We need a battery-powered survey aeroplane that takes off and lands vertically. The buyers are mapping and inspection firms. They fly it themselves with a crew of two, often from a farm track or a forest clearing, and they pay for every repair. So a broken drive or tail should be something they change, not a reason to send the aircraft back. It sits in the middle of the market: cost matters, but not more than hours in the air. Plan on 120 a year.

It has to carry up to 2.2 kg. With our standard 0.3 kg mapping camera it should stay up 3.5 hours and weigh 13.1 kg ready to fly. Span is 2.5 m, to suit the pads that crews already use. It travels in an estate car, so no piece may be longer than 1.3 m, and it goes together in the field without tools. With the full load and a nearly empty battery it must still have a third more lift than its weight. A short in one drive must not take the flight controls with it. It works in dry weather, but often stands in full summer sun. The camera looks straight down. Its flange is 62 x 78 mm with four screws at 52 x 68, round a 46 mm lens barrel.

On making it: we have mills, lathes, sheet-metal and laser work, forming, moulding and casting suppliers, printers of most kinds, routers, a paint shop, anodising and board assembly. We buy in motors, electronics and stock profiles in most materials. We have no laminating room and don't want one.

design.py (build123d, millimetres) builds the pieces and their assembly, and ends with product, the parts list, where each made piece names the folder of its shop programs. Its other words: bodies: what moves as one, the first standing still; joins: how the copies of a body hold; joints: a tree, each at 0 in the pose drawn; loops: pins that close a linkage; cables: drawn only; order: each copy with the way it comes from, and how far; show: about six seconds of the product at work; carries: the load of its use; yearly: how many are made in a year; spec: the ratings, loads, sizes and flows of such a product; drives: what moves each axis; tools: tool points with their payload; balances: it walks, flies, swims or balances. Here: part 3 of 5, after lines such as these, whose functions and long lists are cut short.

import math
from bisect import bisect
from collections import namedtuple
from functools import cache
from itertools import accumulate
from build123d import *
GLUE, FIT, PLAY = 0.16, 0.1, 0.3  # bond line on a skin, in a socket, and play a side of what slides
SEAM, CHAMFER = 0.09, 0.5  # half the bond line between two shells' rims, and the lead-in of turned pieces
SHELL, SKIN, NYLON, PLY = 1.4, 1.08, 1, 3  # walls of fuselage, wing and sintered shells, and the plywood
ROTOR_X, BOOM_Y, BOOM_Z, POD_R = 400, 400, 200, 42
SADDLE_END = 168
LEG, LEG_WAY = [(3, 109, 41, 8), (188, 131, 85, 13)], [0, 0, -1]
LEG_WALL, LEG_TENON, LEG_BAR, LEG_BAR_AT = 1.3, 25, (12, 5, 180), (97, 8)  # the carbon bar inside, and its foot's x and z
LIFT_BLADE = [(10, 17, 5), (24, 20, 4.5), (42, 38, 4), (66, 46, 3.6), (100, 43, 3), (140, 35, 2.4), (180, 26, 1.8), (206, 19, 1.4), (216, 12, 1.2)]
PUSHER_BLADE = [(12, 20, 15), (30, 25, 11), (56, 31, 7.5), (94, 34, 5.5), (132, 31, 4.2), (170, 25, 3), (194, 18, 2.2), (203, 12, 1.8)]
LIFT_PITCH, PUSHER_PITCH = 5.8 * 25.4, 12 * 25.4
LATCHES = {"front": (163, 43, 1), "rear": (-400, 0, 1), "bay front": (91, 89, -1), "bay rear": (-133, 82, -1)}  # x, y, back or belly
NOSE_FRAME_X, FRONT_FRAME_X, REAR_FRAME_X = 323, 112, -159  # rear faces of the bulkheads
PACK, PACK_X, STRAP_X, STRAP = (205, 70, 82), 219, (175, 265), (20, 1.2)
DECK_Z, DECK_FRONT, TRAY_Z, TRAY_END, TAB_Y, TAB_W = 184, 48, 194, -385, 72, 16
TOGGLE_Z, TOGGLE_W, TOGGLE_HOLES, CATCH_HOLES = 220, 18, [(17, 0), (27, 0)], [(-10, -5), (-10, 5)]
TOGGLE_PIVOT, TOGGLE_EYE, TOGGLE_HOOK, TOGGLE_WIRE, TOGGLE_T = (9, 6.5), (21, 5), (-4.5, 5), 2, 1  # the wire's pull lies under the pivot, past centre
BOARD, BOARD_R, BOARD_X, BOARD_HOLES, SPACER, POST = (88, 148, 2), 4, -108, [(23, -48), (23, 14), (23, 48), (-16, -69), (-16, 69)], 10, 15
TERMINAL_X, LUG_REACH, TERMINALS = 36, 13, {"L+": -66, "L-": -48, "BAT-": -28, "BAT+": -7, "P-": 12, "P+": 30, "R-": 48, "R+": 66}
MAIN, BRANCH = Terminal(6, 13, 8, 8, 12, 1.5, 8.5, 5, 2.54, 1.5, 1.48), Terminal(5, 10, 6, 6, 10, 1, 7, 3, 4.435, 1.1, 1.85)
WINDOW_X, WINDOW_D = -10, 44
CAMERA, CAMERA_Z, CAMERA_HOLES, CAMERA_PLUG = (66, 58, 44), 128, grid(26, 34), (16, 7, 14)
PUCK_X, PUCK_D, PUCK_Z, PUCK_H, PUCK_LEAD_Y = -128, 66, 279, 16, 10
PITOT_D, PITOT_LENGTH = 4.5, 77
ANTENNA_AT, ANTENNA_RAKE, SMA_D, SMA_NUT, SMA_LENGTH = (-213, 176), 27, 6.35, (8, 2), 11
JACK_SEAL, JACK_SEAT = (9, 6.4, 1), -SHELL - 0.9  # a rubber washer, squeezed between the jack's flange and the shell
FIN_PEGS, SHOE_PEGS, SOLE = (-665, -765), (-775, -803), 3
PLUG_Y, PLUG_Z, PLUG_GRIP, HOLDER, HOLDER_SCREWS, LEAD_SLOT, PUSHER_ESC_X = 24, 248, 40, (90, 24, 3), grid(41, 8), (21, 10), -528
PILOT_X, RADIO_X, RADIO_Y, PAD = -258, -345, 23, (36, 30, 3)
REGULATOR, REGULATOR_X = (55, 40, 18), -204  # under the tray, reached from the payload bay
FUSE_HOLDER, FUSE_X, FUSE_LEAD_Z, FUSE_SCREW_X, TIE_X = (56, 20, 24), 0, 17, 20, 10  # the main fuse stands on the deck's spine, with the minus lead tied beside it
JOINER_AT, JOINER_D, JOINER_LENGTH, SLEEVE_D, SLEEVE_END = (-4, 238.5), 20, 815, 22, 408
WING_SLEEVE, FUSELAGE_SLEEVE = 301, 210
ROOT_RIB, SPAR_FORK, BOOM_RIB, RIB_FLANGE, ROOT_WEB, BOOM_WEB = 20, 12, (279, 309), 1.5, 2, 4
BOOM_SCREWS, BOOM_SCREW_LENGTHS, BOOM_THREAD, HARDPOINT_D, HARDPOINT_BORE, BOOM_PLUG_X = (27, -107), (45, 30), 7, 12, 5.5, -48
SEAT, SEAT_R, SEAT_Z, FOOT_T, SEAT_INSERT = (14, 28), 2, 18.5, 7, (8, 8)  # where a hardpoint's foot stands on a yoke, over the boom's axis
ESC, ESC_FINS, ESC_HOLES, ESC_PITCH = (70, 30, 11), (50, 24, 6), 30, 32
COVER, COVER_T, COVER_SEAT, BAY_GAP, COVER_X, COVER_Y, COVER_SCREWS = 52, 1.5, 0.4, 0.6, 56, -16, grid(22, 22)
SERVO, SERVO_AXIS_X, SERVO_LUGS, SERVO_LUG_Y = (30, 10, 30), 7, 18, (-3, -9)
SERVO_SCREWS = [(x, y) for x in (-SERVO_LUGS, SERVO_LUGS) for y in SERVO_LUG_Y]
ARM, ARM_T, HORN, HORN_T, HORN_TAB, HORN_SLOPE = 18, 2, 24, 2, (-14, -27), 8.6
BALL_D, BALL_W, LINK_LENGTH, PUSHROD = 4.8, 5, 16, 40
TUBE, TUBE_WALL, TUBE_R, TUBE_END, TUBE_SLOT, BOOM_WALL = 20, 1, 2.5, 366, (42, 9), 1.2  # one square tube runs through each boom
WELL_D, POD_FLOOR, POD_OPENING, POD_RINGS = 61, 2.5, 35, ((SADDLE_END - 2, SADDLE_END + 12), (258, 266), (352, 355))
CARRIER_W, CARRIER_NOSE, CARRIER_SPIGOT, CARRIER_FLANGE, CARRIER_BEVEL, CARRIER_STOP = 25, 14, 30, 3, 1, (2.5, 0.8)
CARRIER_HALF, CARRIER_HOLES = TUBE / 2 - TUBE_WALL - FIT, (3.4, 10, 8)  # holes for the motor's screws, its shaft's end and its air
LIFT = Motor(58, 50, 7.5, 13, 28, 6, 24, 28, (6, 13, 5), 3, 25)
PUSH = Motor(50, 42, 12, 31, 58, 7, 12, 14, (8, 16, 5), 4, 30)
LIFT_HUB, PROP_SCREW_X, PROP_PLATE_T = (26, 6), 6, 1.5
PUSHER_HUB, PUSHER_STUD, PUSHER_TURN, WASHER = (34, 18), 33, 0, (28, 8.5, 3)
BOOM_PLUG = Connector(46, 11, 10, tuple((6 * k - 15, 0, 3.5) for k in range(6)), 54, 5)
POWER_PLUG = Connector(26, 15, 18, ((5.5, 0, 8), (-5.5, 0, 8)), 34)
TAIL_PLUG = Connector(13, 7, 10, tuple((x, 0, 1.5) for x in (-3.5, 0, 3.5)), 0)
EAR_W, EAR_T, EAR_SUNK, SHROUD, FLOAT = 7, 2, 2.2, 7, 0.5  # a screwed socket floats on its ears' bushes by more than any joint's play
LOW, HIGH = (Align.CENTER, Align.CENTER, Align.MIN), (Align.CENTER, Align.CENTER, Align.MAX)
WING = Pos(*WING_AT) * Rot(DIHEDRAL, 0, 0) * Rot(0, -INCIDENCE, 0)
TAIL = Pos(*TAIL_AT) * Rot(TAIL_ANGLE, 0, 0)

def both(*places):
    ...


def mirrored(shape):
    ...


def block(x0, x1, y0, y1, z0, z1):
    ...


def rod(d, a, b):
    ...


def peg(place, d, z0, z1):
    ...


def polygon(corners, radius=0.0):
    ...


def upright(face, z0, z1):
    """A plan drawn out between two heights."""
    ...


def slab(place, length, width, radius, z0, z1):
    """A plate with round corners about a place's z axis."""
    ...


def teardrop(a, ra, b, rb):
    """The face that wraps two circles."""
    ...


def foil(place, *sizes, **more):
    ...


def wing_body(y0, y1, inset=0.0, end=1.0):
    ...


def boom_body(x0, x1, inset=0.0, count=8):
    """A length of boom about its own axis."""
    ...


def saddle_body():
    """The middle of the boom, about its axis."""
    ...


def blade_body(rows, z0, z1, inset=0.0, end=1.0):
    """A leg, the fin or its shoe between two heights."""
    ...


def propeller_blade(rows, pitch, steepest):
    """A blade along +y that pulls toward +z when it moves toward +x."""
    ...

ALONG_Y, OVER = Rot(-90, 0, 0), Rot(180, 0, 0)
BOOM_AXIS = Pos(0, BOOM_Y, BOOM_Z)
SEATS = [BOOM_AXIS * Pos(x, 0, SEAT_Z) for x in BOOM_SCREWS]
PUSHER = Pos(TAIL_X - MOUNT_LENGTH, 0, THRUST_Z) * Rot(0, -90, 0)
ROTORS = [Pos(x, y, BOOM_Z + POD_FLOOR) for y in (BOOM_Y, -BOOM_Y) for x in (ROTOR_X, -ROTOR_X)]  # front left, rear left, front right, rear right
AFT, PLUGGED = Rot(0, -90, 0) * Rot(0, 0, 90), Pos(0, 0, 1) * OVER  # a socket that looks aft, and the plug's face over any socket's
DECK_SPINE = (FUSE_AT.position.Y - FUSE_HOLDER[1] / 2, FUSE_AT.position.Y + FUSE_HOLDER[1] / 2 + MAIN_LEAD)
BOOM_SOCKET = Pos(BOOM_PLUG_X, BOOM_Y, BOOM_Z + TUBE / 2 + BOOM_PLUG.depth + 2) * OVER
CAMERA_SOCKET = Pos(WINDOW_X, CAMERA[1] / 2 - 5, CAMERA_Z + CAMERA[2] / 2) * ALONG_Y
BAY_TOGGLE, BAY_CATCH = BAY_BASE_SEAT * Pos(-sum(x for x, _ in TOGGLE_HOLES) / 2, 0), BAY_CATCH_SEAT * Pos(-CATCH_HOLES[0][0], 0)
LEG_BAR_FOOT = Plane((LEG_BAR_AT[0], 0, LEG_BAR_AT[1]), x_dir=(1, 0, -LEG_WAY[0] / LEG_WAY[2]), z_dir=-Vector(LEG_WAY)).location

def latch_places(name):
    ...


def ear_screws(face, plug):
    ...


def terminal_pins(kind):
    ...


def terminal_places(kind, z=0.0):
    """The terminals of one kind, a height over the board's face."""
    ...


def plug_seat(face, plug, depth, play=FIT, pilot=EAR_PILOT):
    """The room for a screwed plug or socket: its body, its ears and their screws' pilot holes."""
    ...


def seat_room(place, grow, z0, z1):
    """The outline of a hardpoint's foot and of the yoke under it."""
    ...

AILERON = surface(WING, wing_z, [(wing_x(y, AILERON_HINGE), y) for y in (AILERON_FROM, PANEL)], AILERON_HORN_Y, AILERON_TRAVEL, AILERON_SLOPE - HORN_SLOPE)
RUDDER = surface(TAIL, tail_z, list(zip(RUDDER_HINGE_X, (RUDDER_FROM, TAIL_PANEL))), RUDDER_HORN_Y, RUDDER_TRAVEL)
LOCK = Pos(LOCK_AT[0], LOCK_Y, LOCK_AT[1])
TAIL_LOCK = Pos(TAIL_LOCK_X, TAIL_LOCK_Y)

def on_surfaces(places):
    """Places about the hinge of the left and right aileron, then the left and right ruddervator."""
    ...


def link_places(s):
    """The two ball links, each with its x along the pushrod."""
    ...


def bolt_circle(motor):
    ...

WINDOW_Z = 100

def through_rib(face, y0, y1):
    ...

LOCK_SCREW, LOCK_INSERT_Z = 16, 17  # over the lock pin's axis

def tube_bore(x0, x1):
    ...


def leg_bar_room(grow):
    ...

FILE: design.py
@cache
def make_left_saddle():
    """The boom's middle: it lies under the wing, and takes the tube, the leg, the plug and two yokes."""
    here, plug = BOOM_AXIS.inverse(), BOOM_AXIS.inverse() * BOOM_SOCKET * PLUGGED
    with BuildPart() as saddle:
        add(saddle_body())
        add(here * WING * wing_body(BOOM_RIB[0] - 15, BOOM_RIB[1] + 15, -PLAY), mode=Mode.SUBTRACT)
        add(here * WING * block(20, -320, 250, 340, 0, 60), mode=Mode.SUBTRACT)
        # Rooms between the rings that hold the tube, and pockets in the pylon
        rings = [block(x - SEAT[0] / 2 - 2, x + SEAT[0] / 2 + 2, -20, 20, -20, 20) for x in BOOM_SCREWS] + [block(40, 137, -20, 20, -20, -8)]
        rings += [slab(plug, BOOM_PLUG.ears + 6, BOOM_PLUG.height + 4, 2, -BOOM_PLUG.depth - 3, 0)]
        add(boom_body(8 - SADDLE_END, SADDLE_END - 8, BOOM_WALL) - rings, mode=Mode.SUBTRACT)
        add([slab(Pos((x0 + x1) / 2, 0), x1 - x0, 26, 4, 6, 45) for x0, x1 in ((-158, -118), (-14, 16), (38, 76))], mode=Mode.SUBTRACT)
        add(tube_bore(-SADDLE_END - 1, SADDLE_END + 1), mode=Mode.SUBTRACT)
        top, lead, chord, thick = LEG[-1]
        seat = Face(foil(Pos(lead, 0, top - BOOM_Z) * Rot(90, 0, 0), chord, thick / chord, 0, -FIT, 1.003))
        add(Solid.extrude(seat, Vector(LEG_WAY) * 8), mode=Mode.SUBTRACT)
        # The leg is bonded over this tenon, and its bar in it
        add(Pos(0, 0, -BOOM_Z) * blade_body(LEG, top - LEG_TENON, top + 0.5, LEG_WALL + GLUE, 0.855))
        add([Pos(0, 0, -BOOM_Z) * leg_bar_room(FIT), *plug_seat(plug, BOOM_PLUG, BOOM_PLUG.depth + 2)], mode=Mode.SUBTRACT)
        add([seat_room(here * seat, grow, z0, 20) for seat in SEATS for grow, z0 in ((FIT, -SEAT_Z - FIT), (PLAY, -1))], mode=Mode.SUBTRACT)
    return saddle.part


def make_right_saddle():
    return mirrored(make_left_saddle())


@cache
def make_boom_yoke():
    """Bonded astride the tube, it seats the boom on a hardpoint's foot, metal to metal. With 700 N in each thumb screw the two seats stay shut
    up to 19.6 N m of roll; a landing with 0.5 g of drift at 16.3 kg gives 17.5"""
    with BuildPart() as yoke:
        with BuildSketch():
            RectangleRounded(*SEAT, SEAT_R)
        extrude(amount=-SEAT_Z)
        with Locations((0, 0, -SEAT_Z)):
            Box(SEAT[1], TUBE + 2 * FIT, TUBE + 2 * FIT, mode=Mode.SUBTRACT)
        Hole(SEAT_INSERT[0] / 2)
    return yoke.part


@cache
def make_slot_liner():
    """It keeps the plug's cups and leads off the carbon's cut edge; its flange, in the saddle's pocket, stops the tube lengthwise"""
    length, width = TUBE_SLOT
    with BuildPart() as liner:
        add(slab(Pos(), BOOM_PLUG.width, BOOM_PLUG.height, 2, 0, 0.8))
        with BuildSketch():
            SlotOverall(length - 2 * FIT, width - 2 * FIT)
        extrude(amount=-TUBE_WALL - 2)
        with BuildSketch():
            SlotOverall(length - 2 * FIT - 2 * NYLON, width - 2 * FIT - 2 * NYLON)
        extrude(amount=5, both=True, mode=Mode.SUBTRACT)
    return liner.part


@cache
def make_pod():
    """A boom's end; all four are alike. It slides over the square tube, which clocks it, and is only a fairing: air rises through it into the motor."""
    axis, lip = Pos(ROTOR_X, 0), TUBE / 2 + 0.5
    with BuildPart() as pod:
        add(boom_body(SADDLE_END + FIT, ROTOR_X + POD_R - 0.2, count=32))
        # Rings that hold the tube, with keyways that pass the carrier, and a lip round each opening
        walls = [block(x0, x1, -40, 40, -20, 20) for x0, x1 in POD_RINGS] + [peg(axis, WELL_D + 2 * BOOM_WALL, lip, 20), peg(axis, POD_OPENING + 2 * BOOM_WALL, -20, -lip)]
        add(boom_body(SADDLE_END + 1, ROTOR_X + POD_R - 2, BOOM_WALL, 24) - walls, mode=Mode.SUBTRACT)
        add([tube_bore(SADDLE_END - 1, TUBE_END), block(SADDLE_END - 1, TUBE_END, -CARRIER_W / 2 - PLAY, CARRIER_W / 2 + PLAY, -POD_FLOOR - PLAY, POD_FLOOR + PLAY)], mode=Mode.SUBTRACT)
        add([peg(axis, WELL_D, POD_FLOOR, 20), peg(axis, POD_OPENING, -20, 0)], mode=Mode.SUBTRACT)
    return pod.part


CARRIER_MOUTH = TUBE_END + FIT - ROTOR_X  # the tube's end, from the rotor's axis
CARRIER_VENT = Vector(7 - LIFT.can / 2, 0)


def carrier_plan():
    """The carrier from above, about the rotor's axis."""
    start, flare, half, bevel = CARRIER_MOUTH - CARRIER_SPIGOT, CARRIER_MOUTH + 2 * CARRIER_STOP[0], CARRIER_W / 2, CARRIER_BEVEL
    edge = [(start, CARRIER_HALF - bevel), (start + bevel, CARRIER_HALF), (flare, CARRIER_HALF), (flare + half - CARRIER_HALF, half), (CARRIER_NOSE - bevel, half), (CARRIER_NOSE, half - bevel)]
    plan = polygon(edge + [(x, -y) for x, y in edge[::-1]])
    return plan.fillet_2d(6, [corner for corner in plan.vertices() if abs(corner.X - flare) < FIT])


@cache
def make_motor_carrier():
    """Its H-shaped spigot is bonded in the tube's end, and passes the leads; the motor is screwed on its bar, metal to metal, with all four vents open"""
    (screw, shaft, air), half, groove = CARRIER_HOLES, CARRIER_HALF, CARRIER_HALF - CARRIER_FLANGE
    with BuildPart() as carrier:
        add(upright(carrier_plan(), -half, half + CARRIER_STOP[1]))
        add(block(-80, CARRIER_MOUTH, -15, 15, half, 15), mode=Mode.SUBTRACT)
        for side in (1, -1):
            add([block(-80, 0, -groove, groove, side * POD_FLOOR, side * 15), block(CARRIER_MOUTH + CARRIER_STOP[0], 20, -15, 15, side * POD_FLOOR, side * 15)], mode=Mode.SUBTRACT)
        add([Rot(turn, 0, 0) * block(-80, 0, -5, 5, (2 * half - CARRIER_BEVEL) / math.sqrt(2), 20) for turn in range(45, 360, 90)], mode=Mode.SUBTRACT)
        Hole(shaft / 2)
        with Locations(CARRIER_VENT):
            Hole(air / 2)
        with Locations(*bolt_circle(LIFT)):
            Hole(screw / 2)
    return carrier.part


@cache
def make_leg():
    top = LEG[-1][0]
    with BuildPart() as leg:
        add(blade_body(LEG, SOLE, top))
        # Hollow and open at the top; below the saddle's tenon it is bonded round the carbon bar, with which it buckles at 1.5 kN
        sheath = LEG_BAR_FOOT * block(-LEG_BAR[0] / 2 - LEG_WALL, LEG_BAR[0] / 2 + LEG_WALL, -10, 10, -10, LEG_BAR[2] - LEG_TENON - 4)
        add(blade_body(LEG, SOLE + 6, top + 1, LEG_WALL, 0.86) - sheath, mode=Mode.SUBTRACT)
        add(leg_bar_room(FIT), mode=Mode.SUBTRACT)
    return leg.part


# ---------------------------------------------------------------- bought motors, propellers and servos
def motor_top(m):
    return m.foot + m.stack + 1.5


def bearing_heights(m):
    return 1, motor_top(m) - m.bearing[2]


@cache
def make_motor_base(m):
    with BuildPart() as base:
        Cylinder(m.can / 2 - 1, m.base - 1.5, align=LOW)
        with PolarLocations(m.can / 2 - 7, 4):
            Cylinder(3.5, 20, mode=Mode.SUBTRACT)
        Cylinder(m.circle / 2 + m.screw, m.base, align=LOW)
        Cylinder(m.bearing[1] / 2 + 2, motor_top(m), align=LOW)
        Cylinder(m.bearing[1] / 2 - 1, 200, mode=Mode.SUBTRACT)
        add([peg(Pos(), m.bearing[1], 0, 1 + m.bearing[2]), peg(Pos(), m.bearing[1], bearing_heights(m)[1], 99)], mode=Mode.SUBTRACT)
        with Locations(*bolt_circle(m)):
            Cylinder(m.screw / 2, 20, mode=Mode.SUBTRACT)
    return base.part


@cache
def make_stator(m):
    """The laminated core"""
    pitch = math.pi * m.stator / m.teeth
    with BuildPart() as core:
        with BuildSketch(Plane.XY.offset(m.foot)):
            Circle(m.stator * 0.3)
            with PolarLocations(m.stator * 0.38, m.teeth):
                Rectangle(m.stator * 0.2, pitch * 0.3)
            with PolarLocations(m.stator / 2 - 0.8, m.teeth):
                Rectangle(1.2, pitch * 0.75)
            Circle(m.bearing[1] / 2 + 2, mode=Mode.SUBTRACT)
        extrude(amount=m.stack)
    return core.part


@cache
def make_winding(m):
    """A coil on each tooth, joined in a ring underneath"""
    pitch, inner, outer = math.pi * m.stator / m.teeth, m.stator * 0.32, m.stator / 2 - 1.6
    with BuildPart() as coils:
        with Locations((0, 0, m.foot + m.stack / 2)):
            with PolarLocations((inner + outer) / 2, m.teeth):
                Box(outer - inner, pitch * 0.6, m.stack + 3)
                Box(outer - inner, pitch * 0.3, m.stack, mode=Mode.SUBTRACT)
        add(peg(Pos(), 2 * inner + 4, m.foot - 2, m.foot - 1) - peg(Pos(), 2 * inner + 1, 0, 99))
    return coils.part


@cache
def make_motor_bearing(m):
    bore, outside, width = m.bearing
    with BuildPart() as bearing:
        Cylinder(outside / 2, width, align=LOW)
        Cylinder(bore / 2, 20, mode=Mode.SUBTRACT)
        add([peg(Pos(), outside - 2, z, z + 0.6) - peg(Pos(), bore + 2, -1, 9) for z in (-0.3, width - 0.3)], mode=Mode.SUBTRACT)
    return bearing.part


@cache
def make_magnet_ring(m):
    """The steel can with its magnets."""
    with BuildPart() as can:
        add(peg(Pos(), m.can, m.base, motor_top(m)) - peg(Pos(), m.can - 3, 0, 99))
        with Locations((0, 0, m.foot)):
            with PolarLocations(m.stator / 2 + 1.7, m.poles):
                Box(2.4, 0.7 * math.pi * m.stator / m.poles, m.stack, align=LOW)
    return can.part


@cache
def make_bell(m):
    """The rotor's cap with the shaft, its clip, and the propeller's seat."""
    top, shaft = motor_top(m), m.bearing[0]
    crown = m.seat - (1.5 if m is LIFT else 4)
    with BuildPart() as bell:
        add(peg(Pos(), m.can, top, crown))
        chamfer(bell.edges().sort_by(Axis.Z)[-1], 1.5 if m is LIFT else 4)
        add(peg(Pos(), m.can - 3, top, top + 2.5), mode=Mode.SUBTRACT)
        add([peg(Pos(), 22 if m is LIFT else 30, top + 0.6, m.seat), peg(Pos(), shaft + 2, top + 0.05, top + 1)])
        add([peg(Pos(), shaft - 0.04, 0.2, top + 1), peg(Pos(), shaft + 2, 0.2, 0.95)])
        if m is LIFT:
            add(peg(Pos(), 4, m.seat, m.seat + 4))
            add([peg(Pos(x, 0), 3, top, m.seat) for x in (-PROP_SCREW_X, PROP_SCREW_X)], mode=Mode.SUBTRACT)
            with Locations((0, 0, top + 1.5)):  # slots that fling the cooling air out
                with PolarLocations(m.can / 2 - 1, 12):
                    Box(4, 9, 2, mode=Mode.SUBTRACT)
        else:
            add(peg(Pos(), 8, m.seat, m.seat + PUSHER_STUD))
            with PolarLocations(19, 6):
                Cylinder(2.5, 200, mode=Mode.SUBTRACT)
    return bell.part


def propeller(rows, pitch, steepest, hub, bore):
    blade = propeller_blade(rows, pitch, steepest)
    with BuildPart() as prop:
        Cylinder(hub[0] / 2, hub[1])
        add([blade, blade.rotate(Axis.Z, 180)])
        Cylinder(bore / 2, 40, mode=Mode.SUBTRACT)
    return prop.part


@cache
def make_cw_propeller():
    with BuildPart() as prop:
        add(propeller(LIFT_BLADE, LIFT_PITCH, 21, LIFT_HUB, 4.05))
        with GridLocations(2 * PROP_SCREW_X, 0, 2, 1):
            Cylinder(1.6, 40, mode=Mode.SUBTRACT)
    return prop.part


@cache
def make_ccw_propeller():
    return mirrored(make_cw_propeller())


def make_pusher_propeller():
    return propeller(PUSHER_BLADE, PUSHER_PITCH, 38, PUSHER_HUB, 8.05)


@cache
def make_propeller_plate():
    with BuildPart() as plate:
        with BuildSketch():
            Circle(10)
            with GridLocations(2 * PROP_SCREW_X, 0, 2, 1):
                Circle(1.7, mode=Mode.SUBTRACT)
        extrude(amount=PROP_PLATE_T)
    return plate.part


def make_pusher_washer():
    outside, bore, thick = WASHER
    with BuildPart() as washer:
        Cylinder(outside / 2, thick, align=LOW)
        chamfer(washer.edges().sort_by(Axis.Z)[-1], 2 * CHAMFER)
        chamfer(washer.edges().sort_by(Axis.Z)[0], CHAMFER)
        Hole(bore / 2)
    return washer.part


SERVO_FACE = -ARM_T / 2 - 2  # the case's face, from the arm's middle


@cache
def make_servo_case():
    """A flat wing servo about its output's axis, with a tapped lug on each side"""
    length, thick, high = SERVO
    with BuildPart() as case:
        add(slab(Pos(-SERVO_AXIS_X, 0), length, thick, 1.5, SERVO_FACE - high, SERVO_FACE))
        add(block(-SERVO_AXIS_X - SERVO_LUGS - 2.8, SERVO_LUGS + 2.8 - SERVO_AXIS_X, -thick / 2, thick / 2, min(SERVO_LUG_Y) + COVER_Y - 3, max(SERVO_LUG_Y) + COVER_Y + 3))
        add([rod(2, (x - SERVO_AXIS_X, -9, y + COVER_Y), (x - SERVO_AXIS_X, 9, y + COVER_Y)) for x, y in SERVO_SCREWS], mode=Mode.SUBTRACT)
        add([peg(Pos(), 5.06, -12, 0), peg(Pos(), 8.2, -12.05, -8.95)], mode=Mode.SUBTRACT)
    return case.part


@cache
def make_servo_arm():
    """The output gear and spline with the arm screwed on."""
    with BuildPart() as arm:
        add(Solid.extrude(Pos(0, 0, -ARM_T / 2) * teardrop((0, 0), 4, (ARM, 0), 2.8), (0, 0, ARM_T)))
        add([peg(Pos(), 5, -10, 0), peg(Pos(), 8, -12, -9), peg(Pos(), 4.5, 0, ARM_T / 2 + 1.2)])
        add(peg(Pos(ARM, 0), 2.1, -5, 5), mode=Mode.SUBTRACT)
    return arm.part


@cache
def make_link_ball():
    with BuildPart() as ball:
        Sphere(BALL_D / 2)
        Cylinder(1.7, BALL_W)
        Cylinder(1.02, 10, mode=Mode.SUBTRACT)
    return ball.part


@cache
def make_ball_link():
    with BuildPart() as link:
        Cylinder(3.8, 2.6)
        add([block(0, 6, -1.8, 1.8, -1.2, 1.2), rod(4.2, (5, 0, 0), (LINK_LENGTH, 0, 0))])
        Sphere(BALL_D / 2 + 0.03, mode=Mode.SUBTRACT)
        add(rod(2, (LINK_LENGTH - 8, 0, 0), (LINK_LENGTH, 0, 0)), mode=Mode.SUBTRACT)
    return link.part


# ---------------------------------------------------------------- bought electrics
@cache
def make_controller():
    """A speed controller on its heat sink; z = 0 is the face that it is screwed by."""
    with BuildPart() as esc:
        add(slab(Pos(), *ESC[:2], 2, 0, ESC[2]))
        Box(*ESC_FINS[:2], 2, align=HIGH)
        with GridLocations(ESC_FINS[0] / 13, 0, 13, 1):
            Box(1.4, *ESC_FINS[1:], align=HIGH)
        add([peg(Pos(x, 0), 3, 0, 7) for x in (-ESC_HOLES, ESC_HOLES)], mode=Mode.SUBTRACT)
    return esc.part


@cache
def connector_body(plug):
    """Either half, behind its face at z = 0."""
    with BuildPart() as body:
        add(slab(Pos(), plug.width, plug.height, 2, -plug.depth, 0))
        if plug.ears:
            add(slab(Pos(), plug.ears + EAR_W, EAR_W, 2, -EAR_SUNK - EAR_T, -EAR_SUNK))
            add([peg(place, 2.4, -3, 1) for place in ear_screws(Pos(), plug)], mode=Mode.SUBTRACT)
        if plug.cups:
            add([peg(Pos(x, y), d + 1.5, -plug.depth - plug.cups, -plug.depth) for x, y, d in plug.contacts])
    return body.part


def shroud(plug, play, z0, z1):
    """The wall round a plug's pins, or with play the socket's groove for it."""
    return slab(Pos(), plug.width - 2.4 + play, plug.height - 2.4 + play, 1.2, z0, z1) - slab(Pos(), plug.width - 4 - play, plug.height - 4 - play, 0.5, z0 - 1, z1 + 1)


def socket_holes(plug):
    return [shroud(plug, FIT, -SHROUD - 0.5, 1), *(peg(Pos(x, y), d, -SHROUD, 0) for x, y, d in plug.contacts)]


@cache
def make_socket(plug):
    """The live half, its contacts sunk; its leads leave below."""
    with BuildPart() as socket:
        add(connector_body(plug))
        add(socket_holes(plug), mode=Mode.SUBTRACT)
    return socket.part


@cache
def make_power_socket():
    """It hangs on a pack's leads; its ribbed grip reaches out under the front hatch."""
    with BuildPart() as socket:
        add(slab(Pos(), POWER_PLUG.width, POWER_PLUG.height, 2, -PLUG_GRIP, 0))
        add([slab(Pos(), POWER_PLUG.width + 2, POWER_PLUG.height + 2, 3, z, z + 2) for z in range(-PLUG_GRIP, -POWER_PLUG.depth, 5)])
        add(socket_holes(POWER_PLUG), mode=Mode.SUBTRACT)
    return socket.part


@cache
def make_plug(plug):
    """The shroud stands past its pins, and enters the socket first."""
    with BuildPart() as part:
        add([connector_body(plug), shroud(plug, 0, 0, SHROUD + 1), *(peg(Pos(x, y), d, 0, SHROUD) for x, y, d in plug.contacts)])
    return part.part


@cache
def make_tail_socket():
    """Three flat pads, which let a tail panel shift on its pins."""
    with BuildPart() as pads:
        add([connector_body(TAIL_PLUG), *(peg(Pos(x, y), 2 * d, 0, 0.2) for x, y, d in TAIL_PLUG.contacts)])
    return pads.part


@cache
def make_tail_plug():
    """Three spring pins, pushed in as far as the pads push them."""
    with BuildPart() as pins:
        add([connector_body(TAIL_PLUG), *(peg(Pos(x, y), d, 0, 0.8) for x, y, d in TAIL_PLUG.contacts)])
    return pins.part


def make_camera_plug():
    with BuildPart() as plug:
        add(slab(Pos(), *CAMERA_PLUG[:2], 1.5, 0, CAMERA_PLUG[2]))
    return plug.part


@cache
def make_pack():
    with BuildPart() as pack:
        Box(*PACK, align=LOW)
        fillet(pack.edges().filter_by(Axis.X), 4)
    return pack.part


@cache
def make_strap():
    """Round both packs and the tray; on top it is pulled tight through its buckle and laid back on itself."""
    width, high = 2 * PACK[1] + 1, PACK[2] + PLY
    with BuildPart() as strap:
        with BuildSketch(Plane.YZ):
            RectangleRounded(width + 2 * STRAP[1], high + 2 * STRAP[1], STRAP[1] + 0.2)
            RectangleRounded(width, high, 0.2, mode=Mode.SUBTRACT)
        extrude(amount=STRAP[0] / 2, both=True)
        top = high / 2 + STRAP[1]
        add([block(-STRAP[0] / 2, STRAP[0] / 2, -60, 52, top, top + STRAP[1]), slab(Pos(0, 55), STRAP[0] + 5, 9, 2, top - FIT, top + STRAP[1])])
    return strap.part


def make_autopilot():
    """The sensor cube on its carrier, with rows of sockets at each end"""
    with BuildPart() as pilot:
        add([slab(Pos(), 94, 44, 4, 0, 16), slab(Pos(4, 0), 38, 38, 4, 16, 32)])
        add([block(x - 2, x + 2, y - 5, y + 5, 11, 17) for x in (-40, -30, -21, 31, 40) for y in (-13, 0, 13)], mode=Mode.SUBTRACT)
    return pilot.part


@cache
def make_module():
    """The finned case of the radio and of the second positioning receiver"""
    with BuildPart() as case:
        add(slab(Pos(), 50, 36, 3, 0, 15))
        add([block(-20, 20, y - 1, y + 1, 13, 16) for y in range(-12, 13, 4)], mode=Mode.SUBTRACT)
    return case.part


def make_regulator():
    """The servos' supply in its finned case"""
    length, width, high = REGULATOR
    with BuildPart() as case:
        add(slab(Pos(), length, width, 3, 0, high))
        with Locations((0, 0, high)):
            with GridLocations(0, 4, 1, 8):
                Box(length - 8, 2, 6, mode=Mode.SUBTRACT)
    return case.part


def make_cable_tie():
    """Round the deck's spine, the main fuse's lid and the minus lead"""
    wide, high = DECK_SPINE[1] - DECK_SPINE[0], PLY + FUSE_HOLDER[2]
    with BuildPart() as tie:
        with BuildSketch(Plane.YZ):
            with Locations((0, high / 2)):
                RectangleRounded(wide + 2, high + 2, 1.1)
                Rectangle(wide, high, mode=Mode.SUBTRACT)
        extrude(amount=1.8, both=True)
        with Locations((0, 0, high + 1)):
            Box(6, 6, 4, align=LOW)
    return tie.part


def make_main_fuse():
    """A bolt-down fuse in its lidded holder, with two tapped feet"""
    length, width, high = FUSE_HOLDER
    with BuildPart() as holder:
        add(slab(Pos(), length, width, 3, 0, high))
        chamfer(holder.edges().group_by(Axis.Z)[-1], 2)
        add(block(-length, length, -width, width, FUSE_LEAD_Z - 6, FUSE_LEAD_Z - 5.5) - slab(Pos(), length - 1, width - 1, 2.5, 0, high), mode=Mode.SUBTRACT)
        add([peg(Pos(x, 0), 3, 0, 7) for x in (-FUSE_SCREW_X, FUSE_SCREW_X)], mode=Mode.SUBTRACT)
    return holder.part


@cache
def make_terminal(kind):
    """A tapped block, pinned through the power board."""
    with BuildPart() as terminal:
        Box(kind.side, kind.side, kind.high, align=LOW)
        add(peg(Pos(), kind.d, 0.5, kind.high), mode=Mode.SUBTRACT)
        with terminal_pins(kind):
            Cylinder(kind.pin / 2, BOARD[2] + 1.5, align=HIGH)
    return terminal.part


@cache
def make_lug(kind):
    """A right-angled ring lug under its shrink sleeve; the barrel passes the board's edge and ends in the deck"""
    with BuildPart() as lug:
        with BuildSketch():
            add(teardrop((0, 0), kind.ring / 2, (LUG_REACH, 0), kind.barrel / 2 - 0.5))
            Circle(kind.d / 2 + 0.2, mode=Mode.SUBTRACT)
        extrude(amount=kind.thick)
        add(peg(Pos(LUG_REACH, 0), kind.barrel, -kind.high - BOARD[2] - SPACER - PLY, kind.thick))
    return lug.part


@cache
def make_cover_post():
    """Its stud holds the board on a spacer, and its thread takes the cover's screw"""
    with BuildPart() as post:
        with BuildSketch():
            RegularPolygon(5.5 / 2, 6, major_radius=False)
        extrude(amount=POST)
        Cylinder(1.5, 6, align=HIGH)
        add(peg(Pos(), 3, POST - 7, POST), mode=Mode.SUBTRACT)
    return post.part


def make_airspeed_sensor():
    """A nipple for each of the pitot's two tubes"""
    with BuildPart() as sensor:
        add([slab(Pos(), 18, 28, 2, 0, 9), *(peg(Pos(0, y), 2.4, 9, 15) for y in (-4, 4))])
    return sensor.part


def make_camera():
    """A mapping camera, lens down, with a socket in its side; z = 0 is its flange."""
    with BuildPart() as camera:
        add([slab(Pos(), *CAMERA[:2], 5, 0, CAMERA[2]), slab(Pos(), 62, 78, 5, 0, 3), peg(Pos(), 46, WINDOW_Z + 4.5 - CAMERA_Z, 0)])
        add([peg(Pos(*at), 3.2, -1, 4) for at in CAMERA_HOLES] + [peg(Pos(), 38, -40, WINDOW_Z + 7 - CAMERA_Z)], mode=Mode.SUBTRACT)
        add(slab(Pos(-WINDOW_X, 0, -CAMERA_Z) * CAMERA_SOCKET, *CAMERA_PLUG[:2], 1.5, 0, CAMERA_PLUG[2]), mode=Mode.SUBTRACT)
    return camera.part


def make_puck():
    """A status window on each side; the arming button sits in the right one."""
    with BuildPart() as puck:
        Cylinder(PUCK_D / 2, PUCK_H, align=LOW)
        fillet(puck.edges().sort_by(Axis.Z)[-1], 5)
        chamfer(puck.edges().sort_by(Axis.Z)[0], 3)
        with Locations((0, 0, PUCK_H / 2)):
            with PolarLocations(PUCK_D / 2, 2, 90):
                Box(3, 9, 6, mode=Mode.SUBTRACT)
        add(peg(Pos(0, 0, PUCK_H / 2) * ALONG_Y, 5, -PUCK_D / 2, 0))
    return puck.part


def make_pitot():
    """Along z from the nose; the total and static ports leave behind."""
    with BuildPart() as pitot:
        add([peg(Pos(), PITOT_D, 0, PITOT_LENGTH), peg(Pos(), 8, 0, 4), peg(Pos(), 6, -24, 22)])
        fillet(pitot.edges().sort_by(Axis.Z)[-1], 1.2)
        add(peg(Pos(), 1.6, -25, PITOT_LENGTH), mode=Mode.SUBTRACT)
    return pitot.part


@cache
def make_antenna_jack():
    """An SMA bulkhead jack; z = 0 is the fuselage's outer face."""
    with BuildPart() as jack:
        add([peg(Pos(), SMA_D, -3, SMA_LENGTH), peg(Pos(), JACK_SEAL[0], -4.5, JACK_SEAT), peg(Pos(), 4, -12, -3)])
    return jack.part


@cache
def make_antenna():
    """A knuckled whip on an SMA plug; the whip runs along x."""
    with BuildPart() as antenna:
        add([peg(Pos(), 10, SMA_NUT[1], 14), peg(Pos(), 9, 14, 40), Solid.make_cone(5, 2.4, 146, Plane((0, 0, 40), z_dir=(1, 0, 0)))])
        with Locations((0, 0, 40)):
            Sphere(6)
        add(peg(Pos(), SMA_D, 0, SMA_LENGTH + 1), mode=Mode.SUBTRACT)
    return antenna.part


# ---------------------------------------------------------------- standard parts
@cache
def make_tube(outside, bore, length):
    with BuildPart() as tube:
        Cylinder(outside / 2, length, align=LOW)
        if bore:
            Cylinder(bore / 2, length, align=LOW, mode=Mode.SUBTRACT)
    return tube.part


@cache
def make_pushrod():
    with BuildPart() as pushrod:
        Cylinder(1, PUSHROD, align=HIGH)
    return pushrod.part


@cache
def make_bar(length, width, thick):
    with BuildPart() as bar:
        Box(length, width, thick)
    return bar.part


@cache
def make_boom_tube():
    """The phase leads enter by a slot in its top, where hover presses. The shop cuts no carbon, so it is bought cut and slotted"""
    with BuildPart() as tube:
        with BuildSketch(Plane.YZ):
            RectangleRounded(TUBE, TUBE, TUBE_R)
            RectangleRounded(TUBE - 2 * TUBE_WALL, TUBE - 2 * TUBE_WALL, TUBE_R - TUBE_WALL, mode=Mode.SUBTRACT)
        extrude(amount=TUBE_END, both=True)
        with BuildSketch():
            with Locations((BOOM_PLUG_X, 0)):
                SlotOverall(*TUBE_SLOT)
        extrude(amount=TUBE, mode=Mode.SUBTRACT)
    return tube.part


def across(at, d, half):
    """A pin across a latch, at (x, z)."""
    return rod(d, (at[0], -half, at[1]), (at[0], half, at[1]))


@cache
def make_toggle_base():
    half, (x, z) = TOGGLE_W / 2 - TOGGLE_T - FIT, TOGGLE_PIVOT
    with BuildPart() as base:
        add([block(x - 4, TOGGLE_HOLES[-1][0] + 5, -half, half, 0, TOGGLE_T), block(x - 3, x + 3, -half, half, 0, z), across(TOGGLE_PIVOT, 6, half)])
        add([block(0, 20, TOGGLE_T - half, half - TOGGLE_T, TOGGLE_T, 12), across(TOGGLE_PIVOT, 2.6, 10)], mode=Mode.SUBTRACT)
        with Locations(*TOGGLE_HOLES):
            Hole(1.6)
    return base.part


@cache
def make_toggle_lever(hook=TOGGLE_HOOK):
    """Shut, with its pin and its sprung wire loop, which swings to the catch's hook; a driver reaches the base's screws through its window."""
    half, (x, z), reach = TOGGLE_W / 2, TOGGLE_PIVOT, TOGGLE_W / 2 + TOGGLE_WIRE
    eye, span = Vector(TOGGLE_EYE[0], 0, TOGGLE_EYE[1]), Vector(hook[0] - TOGGLE_EYE[0], 0, hook[1] - TOGGLE_EYE[1])
    with BuildPart() as lever:
        add(through_rib(polygon([(x - 3, 2.5), (x + 22, 2.5), (x + 46, 7), (x + 46, z + 4.5), (x - 3, z + 4.5)], 1.5), -half, half))
        add([block(0, 60, TOGGLE_T - half, half - TOGGLE_T, 0, z + 4.5 - TOGGLE_T), slab(Pos(x + 16, 0), 26, 8, 3, 0, 20)], mode=Mode.SUBTRACT)
        add(across(TOGGLE_PIVOT, 2.5, half + 0.4))
        with BuildLine(Plane(eye, x_dir=span, z_dir=span.cross(Vector(0, 1, 0)))) as loop:
            FilletPolyline((0, half - 2), (0, reach), (span.length, reach), (span.length, -reach), (0, -reach), (0, 2 - half), radius=1.6)
        with BuildSketch(Plane(loop.wire() @ 0, z_dir=loop.wire() % 0)):
            Circle(TOGGLE_WIRE / 2)
        sweep(path=loop.wire())
    return lever.part


def make_bay_toggle_lever():
    hook = (BAY_TOGGLE.inverse() * BAY_CATCH * Pos(TOGGLE_HOOK[0], 0, TOGGLE_HOOK[1])).position
    return make_toggle_lever((hook.X, hook.Z))


@cache
def make_toggle_catch():
    """Its hook curls back over the latch's wire."""
    (x, z), half, inner = TOGGLE_HOOK, TOGGLE_W / 2, TOGGLE_WIRE / 2
    with BuildPart() as catch:
        add([block(CATCH_HOLES[0][0] - 4, x + inner + TOGGLE_T, -half, half, 0, TOGGLE_T), block(x + inner, x + inner + TOGGLE_T, -5, 5, 0, z)])
        add((across(TOGGLE_HOOK, TOGGLE_WIRE + 2 * TOGGLE_T, 5) - across(TOGGLE_HOOK, TOGGLE_WIRE, 6)) & block(x, x + 5, -6, 6, z, z + 5))
        with Locations(*CATCH_HOLES):
            Hole(1.6)
    return catch.part


HEADS = {"ISO4762": {2: (3.8, 2, 0.15), 3: (5.5, 3, 0.25), 4: (7, 4, 0.35)}, "ISO7380": {3: (5.7, 1.65, 1.3), 5: (9.5, 2.75, 2.2), 6: (10.5, 3.3, 2.7)}, "ISO7045": {2: (4, 1.6, 0.8)},
         "TAPPING": {2.2: (4.2, 1.83, 0.75), 2.9: (5.5, 2.41, 1)}}  # diameter, height and rounding


@cache
def make_screw(kind, d, length):
    across, high, edge = HEADS[kind][d]
    with BuildPart() as screw:
        Cylinder(across / 2, high, align=LOW)
        fillet(screw.edges().sort_by(Axis.Z)[-1], edge)
        Cylinder(d / 2, length, align=HIGH)
        tip = 0.8 * d if kind == "TAPPING" else 0.12 * d
        add(peg(Pos(), d + 1, -length, tip - length) - Solid.make_cone(0.1 * d if kind == "TAPPING" else d / 2 - tip, d / 2, tip, Plane.XY.offset(-length)), mode=Mode.SUBTRACT)
        with BuildSketch(Plane.XY.offset(high)):
            if kind in ("ISO4762", "ISO7380"):
                RegularPolygon(0.37 * d, 6, major_radius=False)
            else:
                Rectangle(d, d / 4)
                Rectangle(d / 4, d)
        extrude(amount=-0.55 * high, mode=Mode.SUBTRACT)
    return screw.part


@cache
def make_thumb_screw(d, length, across, high):
    with BuildPart() as screw:
        Cylinder(across / 2, high, align=LOW)
        chamfer(screw.edges().filter_by(GeomType.CIRCLE), 0.6)
        with PolarLocations(across / 2 + 0.2, 16):
            Box(0.8, 0.8, high, rotation=(0, 0, 45), align=LOW, mode=Mode.SUBTRACT)
        Cylinder(d / 2, length, align=HIGH)
    return screw.part


@cache
def make_wing_screw(d, length, hub, across):
    """Its wings start 4 over the seat, clear of the skin all round"""
    with BuildPart() as screw:
        Cylinder(hub / 2, 6, align=LOW)
        chamfer(screw.edges().filter_by(GeomType.CIRCLE), 0.6)
        add(through_rib(polygon([(-across / 2, 4), (across / 2, 4), (across / 2, 14), (-across / 2, 14)], 3), -1.5, 1.5))
        Cylinder(d / 2, length, align=HIGH)
    return screw.part


@cache
def make_latch():
    with BuildPart() as latch:
        add([peg(Pos(), 7, 0, 1), peg(Pos(), 3, -6, 0), slab(Pos(), 10, 1.6, 0.7, 0.6, 3.6)])
    return latch.part


@cache
def make_nut(d, flats, high, collar=0.0):
    with BuildPart() as nut:
        with BuildSketch():
            RegularPolygon(flats / 2, 6, major_radius=False)
        extrude(amount=high)
        if collar:
            add(Solid.make_cone(0.47 * flats, 0.4 * flats, collar, Plane.XY.offset(high)))
        Cylinder(d / 2, 40, mode=Mode.SUBTRACT)
    return nut.part


@cache
def make_insert(d, outside, length):
    with BuildPart() as insert:
        Cylinder(outside / 2, length, align=HIGH)
        Cylinder(d / 2, length, align=HIGH, mode=Mode.SUBTRACT)
    return insert.part


# ---------------------------------------------------------------- the product
SIDES, SURFACES = ("left", "right"), ("left aileron", "right aileron", "left ruddervator", "right ruddervator")
ROTOR_NAMES, CLOCKWISE = ("front left rotor", "rear left rotor", "front right rotor", "rear right rotor"), (0, 3)
HINGES = on_surfaces(lambda s: [Pos()])
LATCH_PLACES = [place for name in LATCHES for place in latch_places(name)]
LOCK_INSERTS = [*both(LOCK * Pos(0, 0, LOCK_INSERT_Z)), *both(TAIL * TAIL_LOCK * Pos(0, 0, 9.5))]
PACK_Y = PACK[1] / 2 + 0.5
SENSOR = Pos(NOSE_FRAME_X + PLY, 0, 139) * Rot(0, 90, 0)
AVIONICS_Z = TRAY_Z + PLY + PAD[2]
UP, DOWN, FRONT, BACK = [0, 0, 1], [0, 0, -1], [1, 0, 0], [-1, 0, 0]


def of(name, k=0, count=1):
    """The names of the k-th set of copies of a piece."""
    return [f"{name}-{k * count + i + 1}" for i in range(count)]


def one(name, k=0):
    return f"{name}-{k + 1}"


def way(place, x=0, y=0, z=0):
    """A direction given in a place's own frame."""
    return list((place * Pos(x, y, z)).position - place.position)


def tapped(d, places, z0, z1, male=False, pitch=None):
    pitch = pitch or {2: 0.4, 3: 0.5, 4: 0.7, 5: 0.8, 6: 1, 8: 1.25}[d]
    return [{"male": male, "d": d, "pitch": pitch, "from": [x, y, z0], "to": [x, y, z1]} for x, y, *_ in places]


def made(material, finish, *names):
    return {name: {"folder": name.lower().replace(" ", "_"), "material": material, "finish": finish} for name in names}

def bought(what, material, finish, grams, threads=None):
    return {"bought": what, "material": material, "finish": finish, "grams": grams, **({"threads": threads} if threads else {})}


def standard(what, finish="stainless steel"):
    return {"bought": what, "finish": finish}


def sided(*names):
    return [f"{side.capitalize()} {name}" for name in names for side in SIDES]


def motor_pieces(name, what, m, grams, bell, threads):
    parts = [("base", "aluminium 7075", "black anodised", tapped(m.screw, bolt_circle(m), 0, m.base)), ("stator", "electrical steel", "dark grey paint", None),
             ("winding", "copper", "copper", None), ("bearing", "bearing steel", "steel", None), ("magnet ring", "steel and magnets", "black paint", None),
             ("bell", "aluminium 7075", bell, threads)]
    return {f"{name} {part}": bought(what, material, finish, g, holes) for (part, material, finish, holes), g in zip(parts, grams)}


def motor_fixed(name, k=0):
    return [*(one(f"{name} {part}", k) for part in ("base", "stator", "winding")), *of(f"{name} bearing", k, 2)]


def motor_moving(name, k=0):
    return [one(f"{name} bell", k), one(f"{name} magnet ring", k)]


def lift_propeller(k):
    return one("CW propeller", CLOCKWISE.index(k)) if k in CLOCKWISE else one("CCW propeller", k - 1)


def surface_copies(k):
    """The piece that takes the horn, the piece that takes the hinge, the fixed skin, the servo's frame and the hinge strip."""
    side = SIDES[k % 2].capitalize()
    if k < 2:
        return one(f"{side} aileron"), one("Aileron top", k), one(f"{side} upper skin"), one(f"{side} servo frame"), one("Aileron hinge", k)
    return one(f"{side} ruddervator"), one(f"{side} ruddervator"), one(f"{side} tail panel"), one(f"{side} tail panel"), one("Ruddervator hinge", k - 2)


WHITE, CARBON, BLACK = "white paint", "#1b1c1f plastic", "black plastic"
CORES = [f"{bay} {part} core" for bay in ("inner", "middle", "outer") for part in ("nose", "rear")]
TERMINAL_KINDS = {"Main": MAIN, "Branch": BRANCH}
TOGGLE_NAME = "over-centre toggle latch 50 with sprung wire loop, 400 N"
SERVO_NAME, LINK_NAME = "digital wing servo 10 mm, metal gears 320:1, ball-raced, 7.4 V 1.5 A, 0.9 N m, with arm", "ball link M2, ball 4.8"
PIECES = {
    **made("ASA", WHITE, *sided("shell", "upper skin", "lower skin", "aileron"), "Front hatch", "Rear hatch", "Payload pan", "Aileron top"),
    **made("PA12", WHITE, "Nose cap", "Tail cone", "Fin", "Fin shoe", "Puck base", "Leg", "Pod", *sided("stub rib", "root rib", "wing tip", "tail panel", "ruddervator", "saddle")),
    **made("PA12", "light grey plastic", "Front latch bar", "Rear latch bar", "Bay front bar", "Bay rear bar", "Front tongue", "Rear tongue", "Joint ring", "Controller shelf",
           "Spine strip", "Front keel strip", "Rear keel strip", "Base backing", "Catch backing", "Slot liner", *sided("boom rib", "controller frame", "servo frame")),
    **made("PA12", BLACK, "Camera cradle", "Terminal cover", "Plug holder"),
    **made("plywood", "plywood", "Nose bulkhead", "Front bulkhead", "Rear bulkhead", "Battery tray", "Deck", "Avionics tray", "Spar web", "Rear web"),
    **made("foam", "#d9d4c0 foam", *sided(*CORES)),
    **made("aluminium 5052-H32", "black anodised", "Controller plate", "Servo cover", "Horn", "Propeller plate"),
    **made("aluminium 6061-T6", "clear anodised aluminium", "Motor mount", "Front hardpoint", "Rear hardpoint", "Boom yoke", "Pusher washer", "Battery stop"),
    **made("aluminium 6061-T6", "black anodised", "Motor carrier"),
    **made("aluminium 7075-T6", "clear anodised aluminium", "Lock pin"),
    **made("rubber", "dark grey rubber", "Leg sole", "Fin sole"), **made("foam", "black foam", "Damping pad", "Stop pad"), **made("acrylic", "clear", "Window"),
    **made("fabric", "white fabric", "Aileron hinge", "Ruddervator hinge"), **made("FR4", "green", "Power board"),
    **motor_pieces("Lift motor", "brushless outrunner motor 5013, 240 KV, 12S, 50 A", LIFT, (26, 85, 54, 3, 62, 26), "silver anodised aluminium",
                   tapped(3, [(-PROP_SCREW_X, 0), (PROP_SCREW_X, 0)], LIFT.seat, motor_top(LIFT) + 0.6)),
    **motor_pieces("Pusher motor", "brushless outrunner motor 4130, 230 KV, 12S, 45 A, sensor magnet in the shaft's end", PUSH, (34, 128, 78, 4, 104, 58), "black anodised",
                   tapped(8, [(0, 0)], PUSH.seat + 14, PUSH.seat + PUSHER_STUD, True)),
    "CW propeller": bought("carbon propeller 17 x 5.8, clockwise", "carbon fibre", "#1c2536 plastic", 32),
    "CCW propeller": bought("carbon propeller 17 x 5.8, counter-clockwise", "carbon fibre", "#1c2536 plastic", 32),
    "Pusher propeller": bought("wooden propeller 16 x 12, bore 8", "beech", "#dd9a62 paint", 48),
    "Speed controller": bought("brushless speed controller 12S 60 A with heat sink", "aluminium", "black anodised", 68, tapped(3, [(-ESC_HOLES, 0), (ESC_HOLES, 0)], 0, 7)),
    "Pusher controller": bought("brushless speed controller 12S 60 A with heat sink, shaft sensor input and propeller parking", "aluminium", "black anodised", 68,
                                tapped(3, [(-ESC_HOLES, 0), (ESC_HOLES, 0)], 0, 7)),
    "Shaft sensor": bought("absolute magnetic shaft angle sensor in a round case, 5 V", "PA6", BLACK, 2),
    "Servo case": bought(SERVO_NAME, "aluminium", "#b02020 paint", 25, [
        {"male": False, "d": 2, "pitch": 0.4, "from": [x - SERVO_AXIS_X, -5, y + COVER_Y], "to": [x - SERVO_AXIS_X, 5, y + COVER_Y]} for x, y in SERVO_SCREWS]),
    "Servo arm": bought(SERVO_NAME, "aluminium", "black anodised", 3),
    "Ball link": bought(LINK_NAME, "PA6", BLACK, 0.4, [{"male": False, "d": 2, "pitch": 0.4, "from": [LINK_LENGTH, 0, 0], "to": [LINK_LENGTH - 8, 0, 0]}]),
    "Link ball": bought(LINK_NAME, "brass", "brass", 0.4),
    "Pushrod": standard(f"ROD M2x{PUSHROD}"),
    "Battery pack": bought("high-voltage lithium-polymer battery pack 6S 22.8 V 32 Ah with protection board and thermistor", "lithium polymer", "#2a3a5a plastic", 2700),
    "Battery strap": {**bought("non-slip hook-and-loop strap 20 x 650 with buckle", "nylon webbing", "black fabric", 13), "flexible": True},
    "Regulator": bought("switching servo regulator, 12S to 7.4 V, 25 A", "aluminium", "black anodised", 74),
    "Cable tie": {**bought("cable tie 3.6 x 140", "PA6", BLACK, 0.6), "flexible": True},
    "Main fuse": bought("bolt-down fuse 175 A 70 V in a lidded holder", "PA6", BLACK, 34, tapped(3, [(-FUSE_SCREW_X, 0), (FUSE_SCREW_X, 0)], 0, 7)),
    "Main terminal": bought("press-fit power terminal M6, 13 x 13, 25 pins, 250 A", "brass", "tin", 11, tapped(MAIN.d, [(0, 0)], MAIN.high, 0.5)),
    "Branch terminal": bought("solder power terminal M5, 10 x 10, Wuerth 74650195, 85 A", "brass", "tin", 4.4, tapped(BRANCH.d, [(0, 0)], BRANCH.high, 0.5)),
    "Main lug": bought("ring terminal 10 mm2, M6, bent 90 deg, sleeved", "copper", "tin", 5.5),
    "Branch lug": bought("ring terminal 6 mm2, M5, bent 90 deg, sleeved", "copper", "tin", 3.2),
    "Power socket": bought("anti-spark power socket with grip, keyed, 8 mm contacts, 110 A, 300 A peak", "PA6", BLACK, 22),
    "Power plug": bought("anti-spark panel plug with ears, keyed and shrouded, 8 mm contacts, 110 A, 300 A peak", "PA6", BLACK, 18),
    **{f"{name} socket": bought("floating blind-mate socket, keyed, 2 x 75 A of 5 mm and 12 x 5 A", "PBT", BLACK, 16) for name in ("Wing", "Joint")},
    **{f"{name} plug": bought("blind-mate plug, keyed and shrouded, 2 x 75 A of 5 mm and 12 x 5 A", "PBT", BLACK, 16) for name in ("Wing", "Joint")},
    "Boom socket": bought("floating blind-mate socket, keyed, 6 x 35 A of 3.5 mm, 60 A peak", "PA6", "#e8c21a plastic", 11),
    "Boom plug": bought("blind-mate plug, keyed and shrouded, 6 x 35 A of 3.5 mm, 60 A peak", "PA6", "#e8c21a plastic", 11),
    "Tail socket": bought("contact pad socket, 3 x 5 A", "PA6", BLACK, 1.5),
    "Tail plug": bought("spring-pin plug, 3 x 5 A, 1.5 stroke", "PA6", BLACK, 1.5),
    "Camera plug": bought("latching plug, keyed, 6 x 3 A", "PA6", BLACK, 2),
    "Toggle base": bought(TOGGLE_NAME, "stainless steel", "stainless steel", 4),
    **{name: bought(TOGGLE_NAME, "stainless steel", "stainless steel", 13) for name in ("Toggle lever", "Bay toggle lever")},
    "Toggle catch": bought("catch plate for toggle latch 50", "stainless steel", "stainless steel", 2),
    "Autopilot": bought("autopilot with triple inertial sensors and barometer, 5 V 2.5 W", "aluminium", "#d8731c paint", 75),
    "Radio": bought("air radio, telemetry and control link, 7.4 V 4 W", "aluminium", "dark grey paint", 58),
    "Receiver": bought("RTK satellite positioning receiver, 5 V 1 W", "aluminium", "dark grey paint", 42),
    "Puck": bought("satellite antenna puck with receiver, compass and arming button, CAN, 5 V 0.5 W", "ASA", "#151a22 plastic", 48),
    "Airspeed sensor": bought("differential pressure airspeed sensor, 5 V", "PBT", BLACK, 8),
    "Camera": bought("mapping camera 24 MP with 25 mm lens, 7.4 V 4 W", "aluminium", "black anodised", 320),
    "Pitot": bought("pitot-static tube 4.5 x 100", "aluminium", "stainless steel", 7),
    "Antenna jack": bought("SMA bulkhead jack", "brass", "brass", 4, tapped(SMA_D, [(0, 0)], 0, SMA_LENGTH, True, 0.7)),
    "Jack seal": bought("EPDM sealing washer 6.4 x 9 x 1", "rubber", "black rubber", 0.05),
    "Jack nut": bought("SMA nut 1/4-36, 8 across flats", "brass", "brass", 0.4, tapped(SMA_D, [(0, 0)], 0, SMA_NUT[1], False, 0.7)),
    "Antenna": bought("knuckled whip antenna 150 mm with SMA plug", "TPU", BLACK, 17, tapped(SMA_D, [(0, 0)], SMA_NUT[1], SMA_LENGTH + 1, False, 0.7)),
    "Lead bush": bought("cable grommet bush, bore 6, for an 8 hole", "silicone rubber", "black rubber", 0.2),
    "Joiner": bought(f"carbon tube 20 x 17 x {JOINER_LENGTH}", "carbon fibre", CARBON, 110),
    "Fuselage sleeve": bought(f"braided carbon tube 22 x 20.1 x {FUSELAGE_SLEEVE}, fibres at 45 deg", "carbon fibre", CARBON, 20),
    "Wing sleeve": bought(f"braided carbon tube 22 x 20.1 x {WING_SLEEVE}, fibres at 45 deg", "carbon fibre", CARBON, 29),
    "Spar cap": bought("pultruded carbon strip 8 x 1.5", "carbon fibre", CARBON, 18),
    "Leg bar": bought("pultruded carbon bar 12 x 5 x 180", "carbon fibre", CARBON, 16),
    "Boom tube": bought(f"square carbon tube 20 x 20 x 1, {2 * TUBE_END} long", "carbon fibre", CARBON, 82),
    "Tail rod": bought("carbon tube 8 x 5 x 125", "carbon fibre", CARBON, 6),
    **{f"{end} boom screw": bought(f"wing-head thumb screw M5x{length} with locking patch, wings 30 wide", "stainless steel", "stainless steel", 18, tapped(5, [(0, 0)], 0, -length, True))
       for end, length in zip(("Front", "Rear"), BOOM_SCREW_LENGTHS)},
    **{f"{end} lock screw": bought(f"knurled thumb screw M3x{length} with locking patch, head 8 x 5", "steel", "blackened steel", 2.5, tapped(3, [(0, 0)], 0, -length, True))
       for end, length in (("Wing", LOCK_SCREW), ("Tail", 10))},
    "Latch": bought("captive wing-head hatch fastener M3x6 with locking patch", "stainless steel", "stainless steel", 1, tapped(3, [(0, 0)], -1, -6, True)),
    "Spacer": bought(f"aluminium round spacer M3 x {SPACER}, threaded, outside 6", "aluminium", "aluminium", 0.6, tapped(3, [(0, 0)], 0, SPACER)),
    "Cover post": bought(f"male-female hexagon standoff M3 x {POST} + 6, 5.5 across flats", "aluminium", "aluminium", 1,
                         [*tapped(3, [(0, 0)], POST, POST - 7), *tapped(3, [(0, 0)], 0, -6, True)]),
    **{f"{name} terminal screw": standard(f"ISO7380 M{kind.d}x{kind.screw}") for name, kind in TERMINAL_KINDS.items()},
    "Rear pin": standard("ISO2338 6x30"), "Tail pin": standard("ISO2338 4x24"),
    "Insert M3": standard("INSERT M3x4", "brass"),
    "Insert M5": bought("key-locking threaded insert M5 in M8 x 8", "stainless steel", "stainless steel", 1.7,
                        [*tapped(5, [(0, 0)], 0, -SEAT_INSERT[1]), *tapped(SEAT_INSERT[0], [(0, 0)], 0, -SEAT_INSERT[1], True)]),
    "Stop screw": standard("ISO7380 M3x10"), "Stop nut": standard("ISO10511 M3"), "Firewall screw": standard("ISO4762 M4x10"), "Motor screw": standard("ISO4762 M3x10"),
    "Propeller screw": standard("ISO7380 M3x12", "blackened steel"), "Controller screw": standard("ISO7380 M3x6", "blackened steel"),
    "Tray screw": standard("ISO7380 M3x8"), "Board screw": standard("ISO7380 M3x6"), "Servo screw": standard("ISO7045 M2x6"),
    "Link screw": standard("ISO4762 M2x10"), "Link nut": standard("ISO4032 M2"), "Pusher nut": standard("ISO7040 M8"),
    "Cover screw": standard("TAPPING 2.2x6.5"), "Plate screw": standard("TAPPING 2.2x6.5"), "Mount screw": standard("TAPPING 2.9x9.5"), "Camera screw": standard("TAPPING 2.9x9.5"),
    "Connector screw": standard("TAPPING 2.2x6.5"), "Toggle screw": standard("TAPPING 2.9x9.5"), "Catch screw": standard("TAPPING 2.9x9.5"), "Shelf screw": standard("TAPPING 2.9x9.5"),
    "Holder screw": standard("TAPPING 2.9x9.5"),
}

BODIES, JOINTS, LOOPS, DRIVES, JOINS = {"airframe": []}, [], [], [], []


def join(kind, copy, *others):
    JOINS.extend([copy, other, kind] for other in others)


def hinge(name, on, place, axis, **more):
    JOINTS.append({"name": name, "type": "hinge", "on": on, "moves": name, "at": list(place.position), "axis": way(place, *axis), **more})


# With leads, paint and glue the aircraft weighs 14.4 kg, and 16.3 with 2.2 kg in the camera's place; a lift rotor then hovers with 40 N at 6,900 rpm and 0.96 N m.
# On the last tenth of the charge, 40.5 V on 240 rpm/V and 0.14 ohm still gives the controllers' limit of 8,500 rpm, 36.5 A and 60 N: the four lift 1.5 times 16.3 kg.
# The pusher cruises at 21.7 m/s with 10.4 N, 5,150 rpm and 0.58 N m; its controller limits it to 37 A, which gives 1.5 N m and 43 N standing.
for k, (name, place) in enumerate(zip(ROTOR_NAMES, ROTORS)):
    BODIES[name] = [*motor_moving("Lift motor", k), lift_propeller(k), one("Propeller plate", k), *of("Propeller screw", k, 2)]
    hinge(name, "airframe", place, UP)
    DRIVES.append({"joint": name, "by": [one("Lift motor stator", k), one("Lift motor magnet ring", k)], "rated": 1.05, "peak": 1.6, "speed": 51000, "brake": False})
    join("glue", one("Lift motor base", k), *of("Motor screw", k, 4))
    join("glue", one("Lift motor bell", k), *of("Propeller screw", k, 2))
BODIES["pusher"] = [*motor_moving("Pusher motor"), "Pusher propeller-1", "Pusher washer-1", "Pusher nut-1"]
hinge("pusher", "airframe", PUSHER, UP)
join("glue", "Pusher motor base-1", *of("Firewall screw", 0, 4))
DRIVES.append({"joint": "pusher", "by": ["Pusher motor stator-1", "Pusher motor magnet ring-1"], "rated": 0.8, "peak": 1.5, "speed": 45000, "brake": False})
# Each servo's 18 arm works a 24 horn: 0.9 N m and 430 deg/s become 1.2 N m and 320 deg/s.
for k, name in enumerate(SURFACES):
    s, (body, top, skin, _, strip) = (AILERON, RUDDER)[k // 2], surface_copies(k)
    axis, arm_pin, horn_pin = (on_surfaces(pick)[k] for pick in (lambda c: [Pos(c.servo.position)], lambda c: link_places(c)[:1], lambda c: link_places(c)[1:]))
    BODIES[name] = [*dict.fromkeys((body, top)), one("Horn", k), *(one(part, 2 * k + 1) for part in ("Link ball", "Link screw", "Link nut"))]
    BODIES[f"{name} servo"] = [one("Servo arm", k), *(one(part, 2 * k) for part in ("Link ball", "Link screw", "Link nut"))]
    BODIES[f"{name} pushrod"] = [one("Pushrod", k), *of("Ball link", k, 2)]
    hinge(name, "airframe", HINGES[k], (0, 1, 0), range=[-s.travel, s.travel], flexes=strip)
    hinge(f"{name} servo", "airframe", axis, (0, 1, 0))
    hinge(f"{name} pushrod", f"{name} servo", arm_pin, UP)
    LOOPS.append({"between": [f"{name} pushrod", name], "at": list(horn_pin.position), "axis": way(horn_pin, z=1)})
    DRIVES.append({"joint": name, "by": [one("Servo case", k), one("Servo arm", k)], "rated": 0.5, "peak": 1.2, "speed": 320, "brake": False})
    join("glue", strip, skin, top)
    join("glue", one("Horn", k), *dict.fromkeys((body, top)))
    join("glue", one("Pushrod", k), *of("Ball link", k, 2))  # locked with cyanoacrylate once the surface is trimmed
    for i in (2 * k, 2 * k + 1):
        join("glue", one("Link screw", i), one("Link nut", i))

SHELLS, BARS = ["Left shell-1", "Right shell-1"], ["Front latch bar-1", "Rear latch bar-1", "Bay front bar-1", "Bay rear bar-1"]
STRIPS, FRAMES = ["Spine strip-1", "Front keel strip-1", "Rear keel strip-1"], ["Nose bulkhead-1", "Front bulkhead-1", "Rear bulkhead-1"]
# Structure is bonded with gap-filling methacrylate on bare faces, the cores with epoxy; pins and sleeves are bonded with their mates plugged on, which lines them up.
join("glue", *SHELLS)
for copy in ["Nose cap-1", "Deck-1", "Avionics tray-1", "Joint ring-1", "Puck base-1", *FRAMES, *STRIPS, *BARS]:
    join("glue", copy, *SHELLS)
for strip, frames in zip(STRIPS, (FRAMES[1:], FRAMES[:2], FRAMES[2:])):
    join("glue", strip, *frames)
join("glue", "Battery tray-1", *FRAMES[:2])
join("press", "Power board-1", *of("Main terminal", 0, 2))
join("solder", "Power board-1", *of("Branch terminal", 0, 6))
for name, kind in TERMINAL_KINDS.items():
    for k in range(len(terminal_places(kind))):
        join("glue", one(f"{name} terminal", k), one(f"{name} terminal screw", k))
join("glue", "Rear bulkhead-1", "Deck-1", "Avionics tray-1")
join("glue", "Avionics tray-1", *of("Damping pad", 0, 5))
join("tie", "Cable tie-1", "Deck-1")
join("glue", "Autopilot-1", *of("Damping pad", 0, 2))
join("glue", "Tail cone-1", "Fin-1", *of("Tail rod", 0, 2), *of("Tail pin", 0, 2), *of("Tail socket", 0, 2), *of("Lock pin", 1, 2))
join("glue", "Fin shoe-1", "Fin-1", "Fin sole-1")
join("glue", "Camera cradle-1", "Payload pan-1", "Window-1")
for pair in (("Radio", "Damping pad-3"), ("Receiver", "Damping pad-4"), ("Puck", "Puck base-1"), ("Pitot", "Nose cap-1"), ("Airspeed sensor", "Nose bulkhead-1"),
             ("Regulator", "Damping pad-5"), ("Stop pad", "Battery stop-1"), ("Front tongue", "Front hatch-1"), ("Rear tongue", "Rear hatch-1")):
    join("glue", one(pair[0]), pair[1])
for k, bar in enumerate((0, 0, 1, 2, 2, 3, 3)):
    join("press", one("Insert M3", k), BARS[bar])
join("press", "Motor mount-1", "Lead bush-1")
join("glue", "Motor mount-1", "Shaft sensor-1")
join("press", "Camera-1", "Camera plug-1")
for k, side in enumerate(name.capitalize() for name in SIDES):
    upper, lower, root, boom_rib, saddle, panel = (one(f"{side} {part}") for part in ("upper skin", "lower skin", "root rib", "boom rib", "saddle", "tail panel"))
    cores, caps = [one(f"{side} {core}") for core in CORES], of("Spar cap", k, 2)
    join("glue", one("Catch backing", k), SHELLS[k])
    join("glue", one("Base backing", k), "Payload pan-1")
    join("glue", one(f"{side} stub rib"), SHELLS[k], "Fuselage sleeve-1", one("Lock pin", k), one("Rear pin", k))
    for skin, cap in zip((upper, lower), caps):
        join("glue", skin, root, boom_rib, one(f"{side} wing tip"), one("Rear web", k), cap, *cores)
    join("glue", lower, upper, one(f"{side} controller frame"), one(f"{side} servo frame"))
    join("glue", one("Spar web", k), root, *caps)
    join("glue", cores[5], one("Rear web", k), cores[3])
    join("glue", cores[4], cores[2])
    join("glue", boom_rib, one("Spar web", k), *caps, *cores[:4], one("Wing sleeve", k), one("Front hardpoint", k), one("Rear hardpoint", k))
    join("glue", root, one("Wing sleeve", k))
    join("glue", one(f"{side} aileron"), one("Aileron top", k))
    join("glue", saddle, one("Leg", k), one("Leg bar", k), *of("Pod", k, 2), *of("Boom yoke", k, 2))
    join("glue", one("Boom tube", k), saddle, *of("Pod", k, 2), *of("Motor carrier", k, 2), *of("Boom yoke", k, 2), one("Slot liner", k))
    join("glue", one("Leg", k), one("Leg bar", k), one("Leg sole", k))
    join("glue", panel, one("Tail plug", k))
    join("press", root, one("Insert M3", 7 + k))
    join("press", panel, one("Insert M3", 9 + k))
    join("press", one("Power socket", k), one("Power plug", k))
    join("tie", one("Battery strap", k), *of("Battery pack", 0, 2), "Battery tray-1")
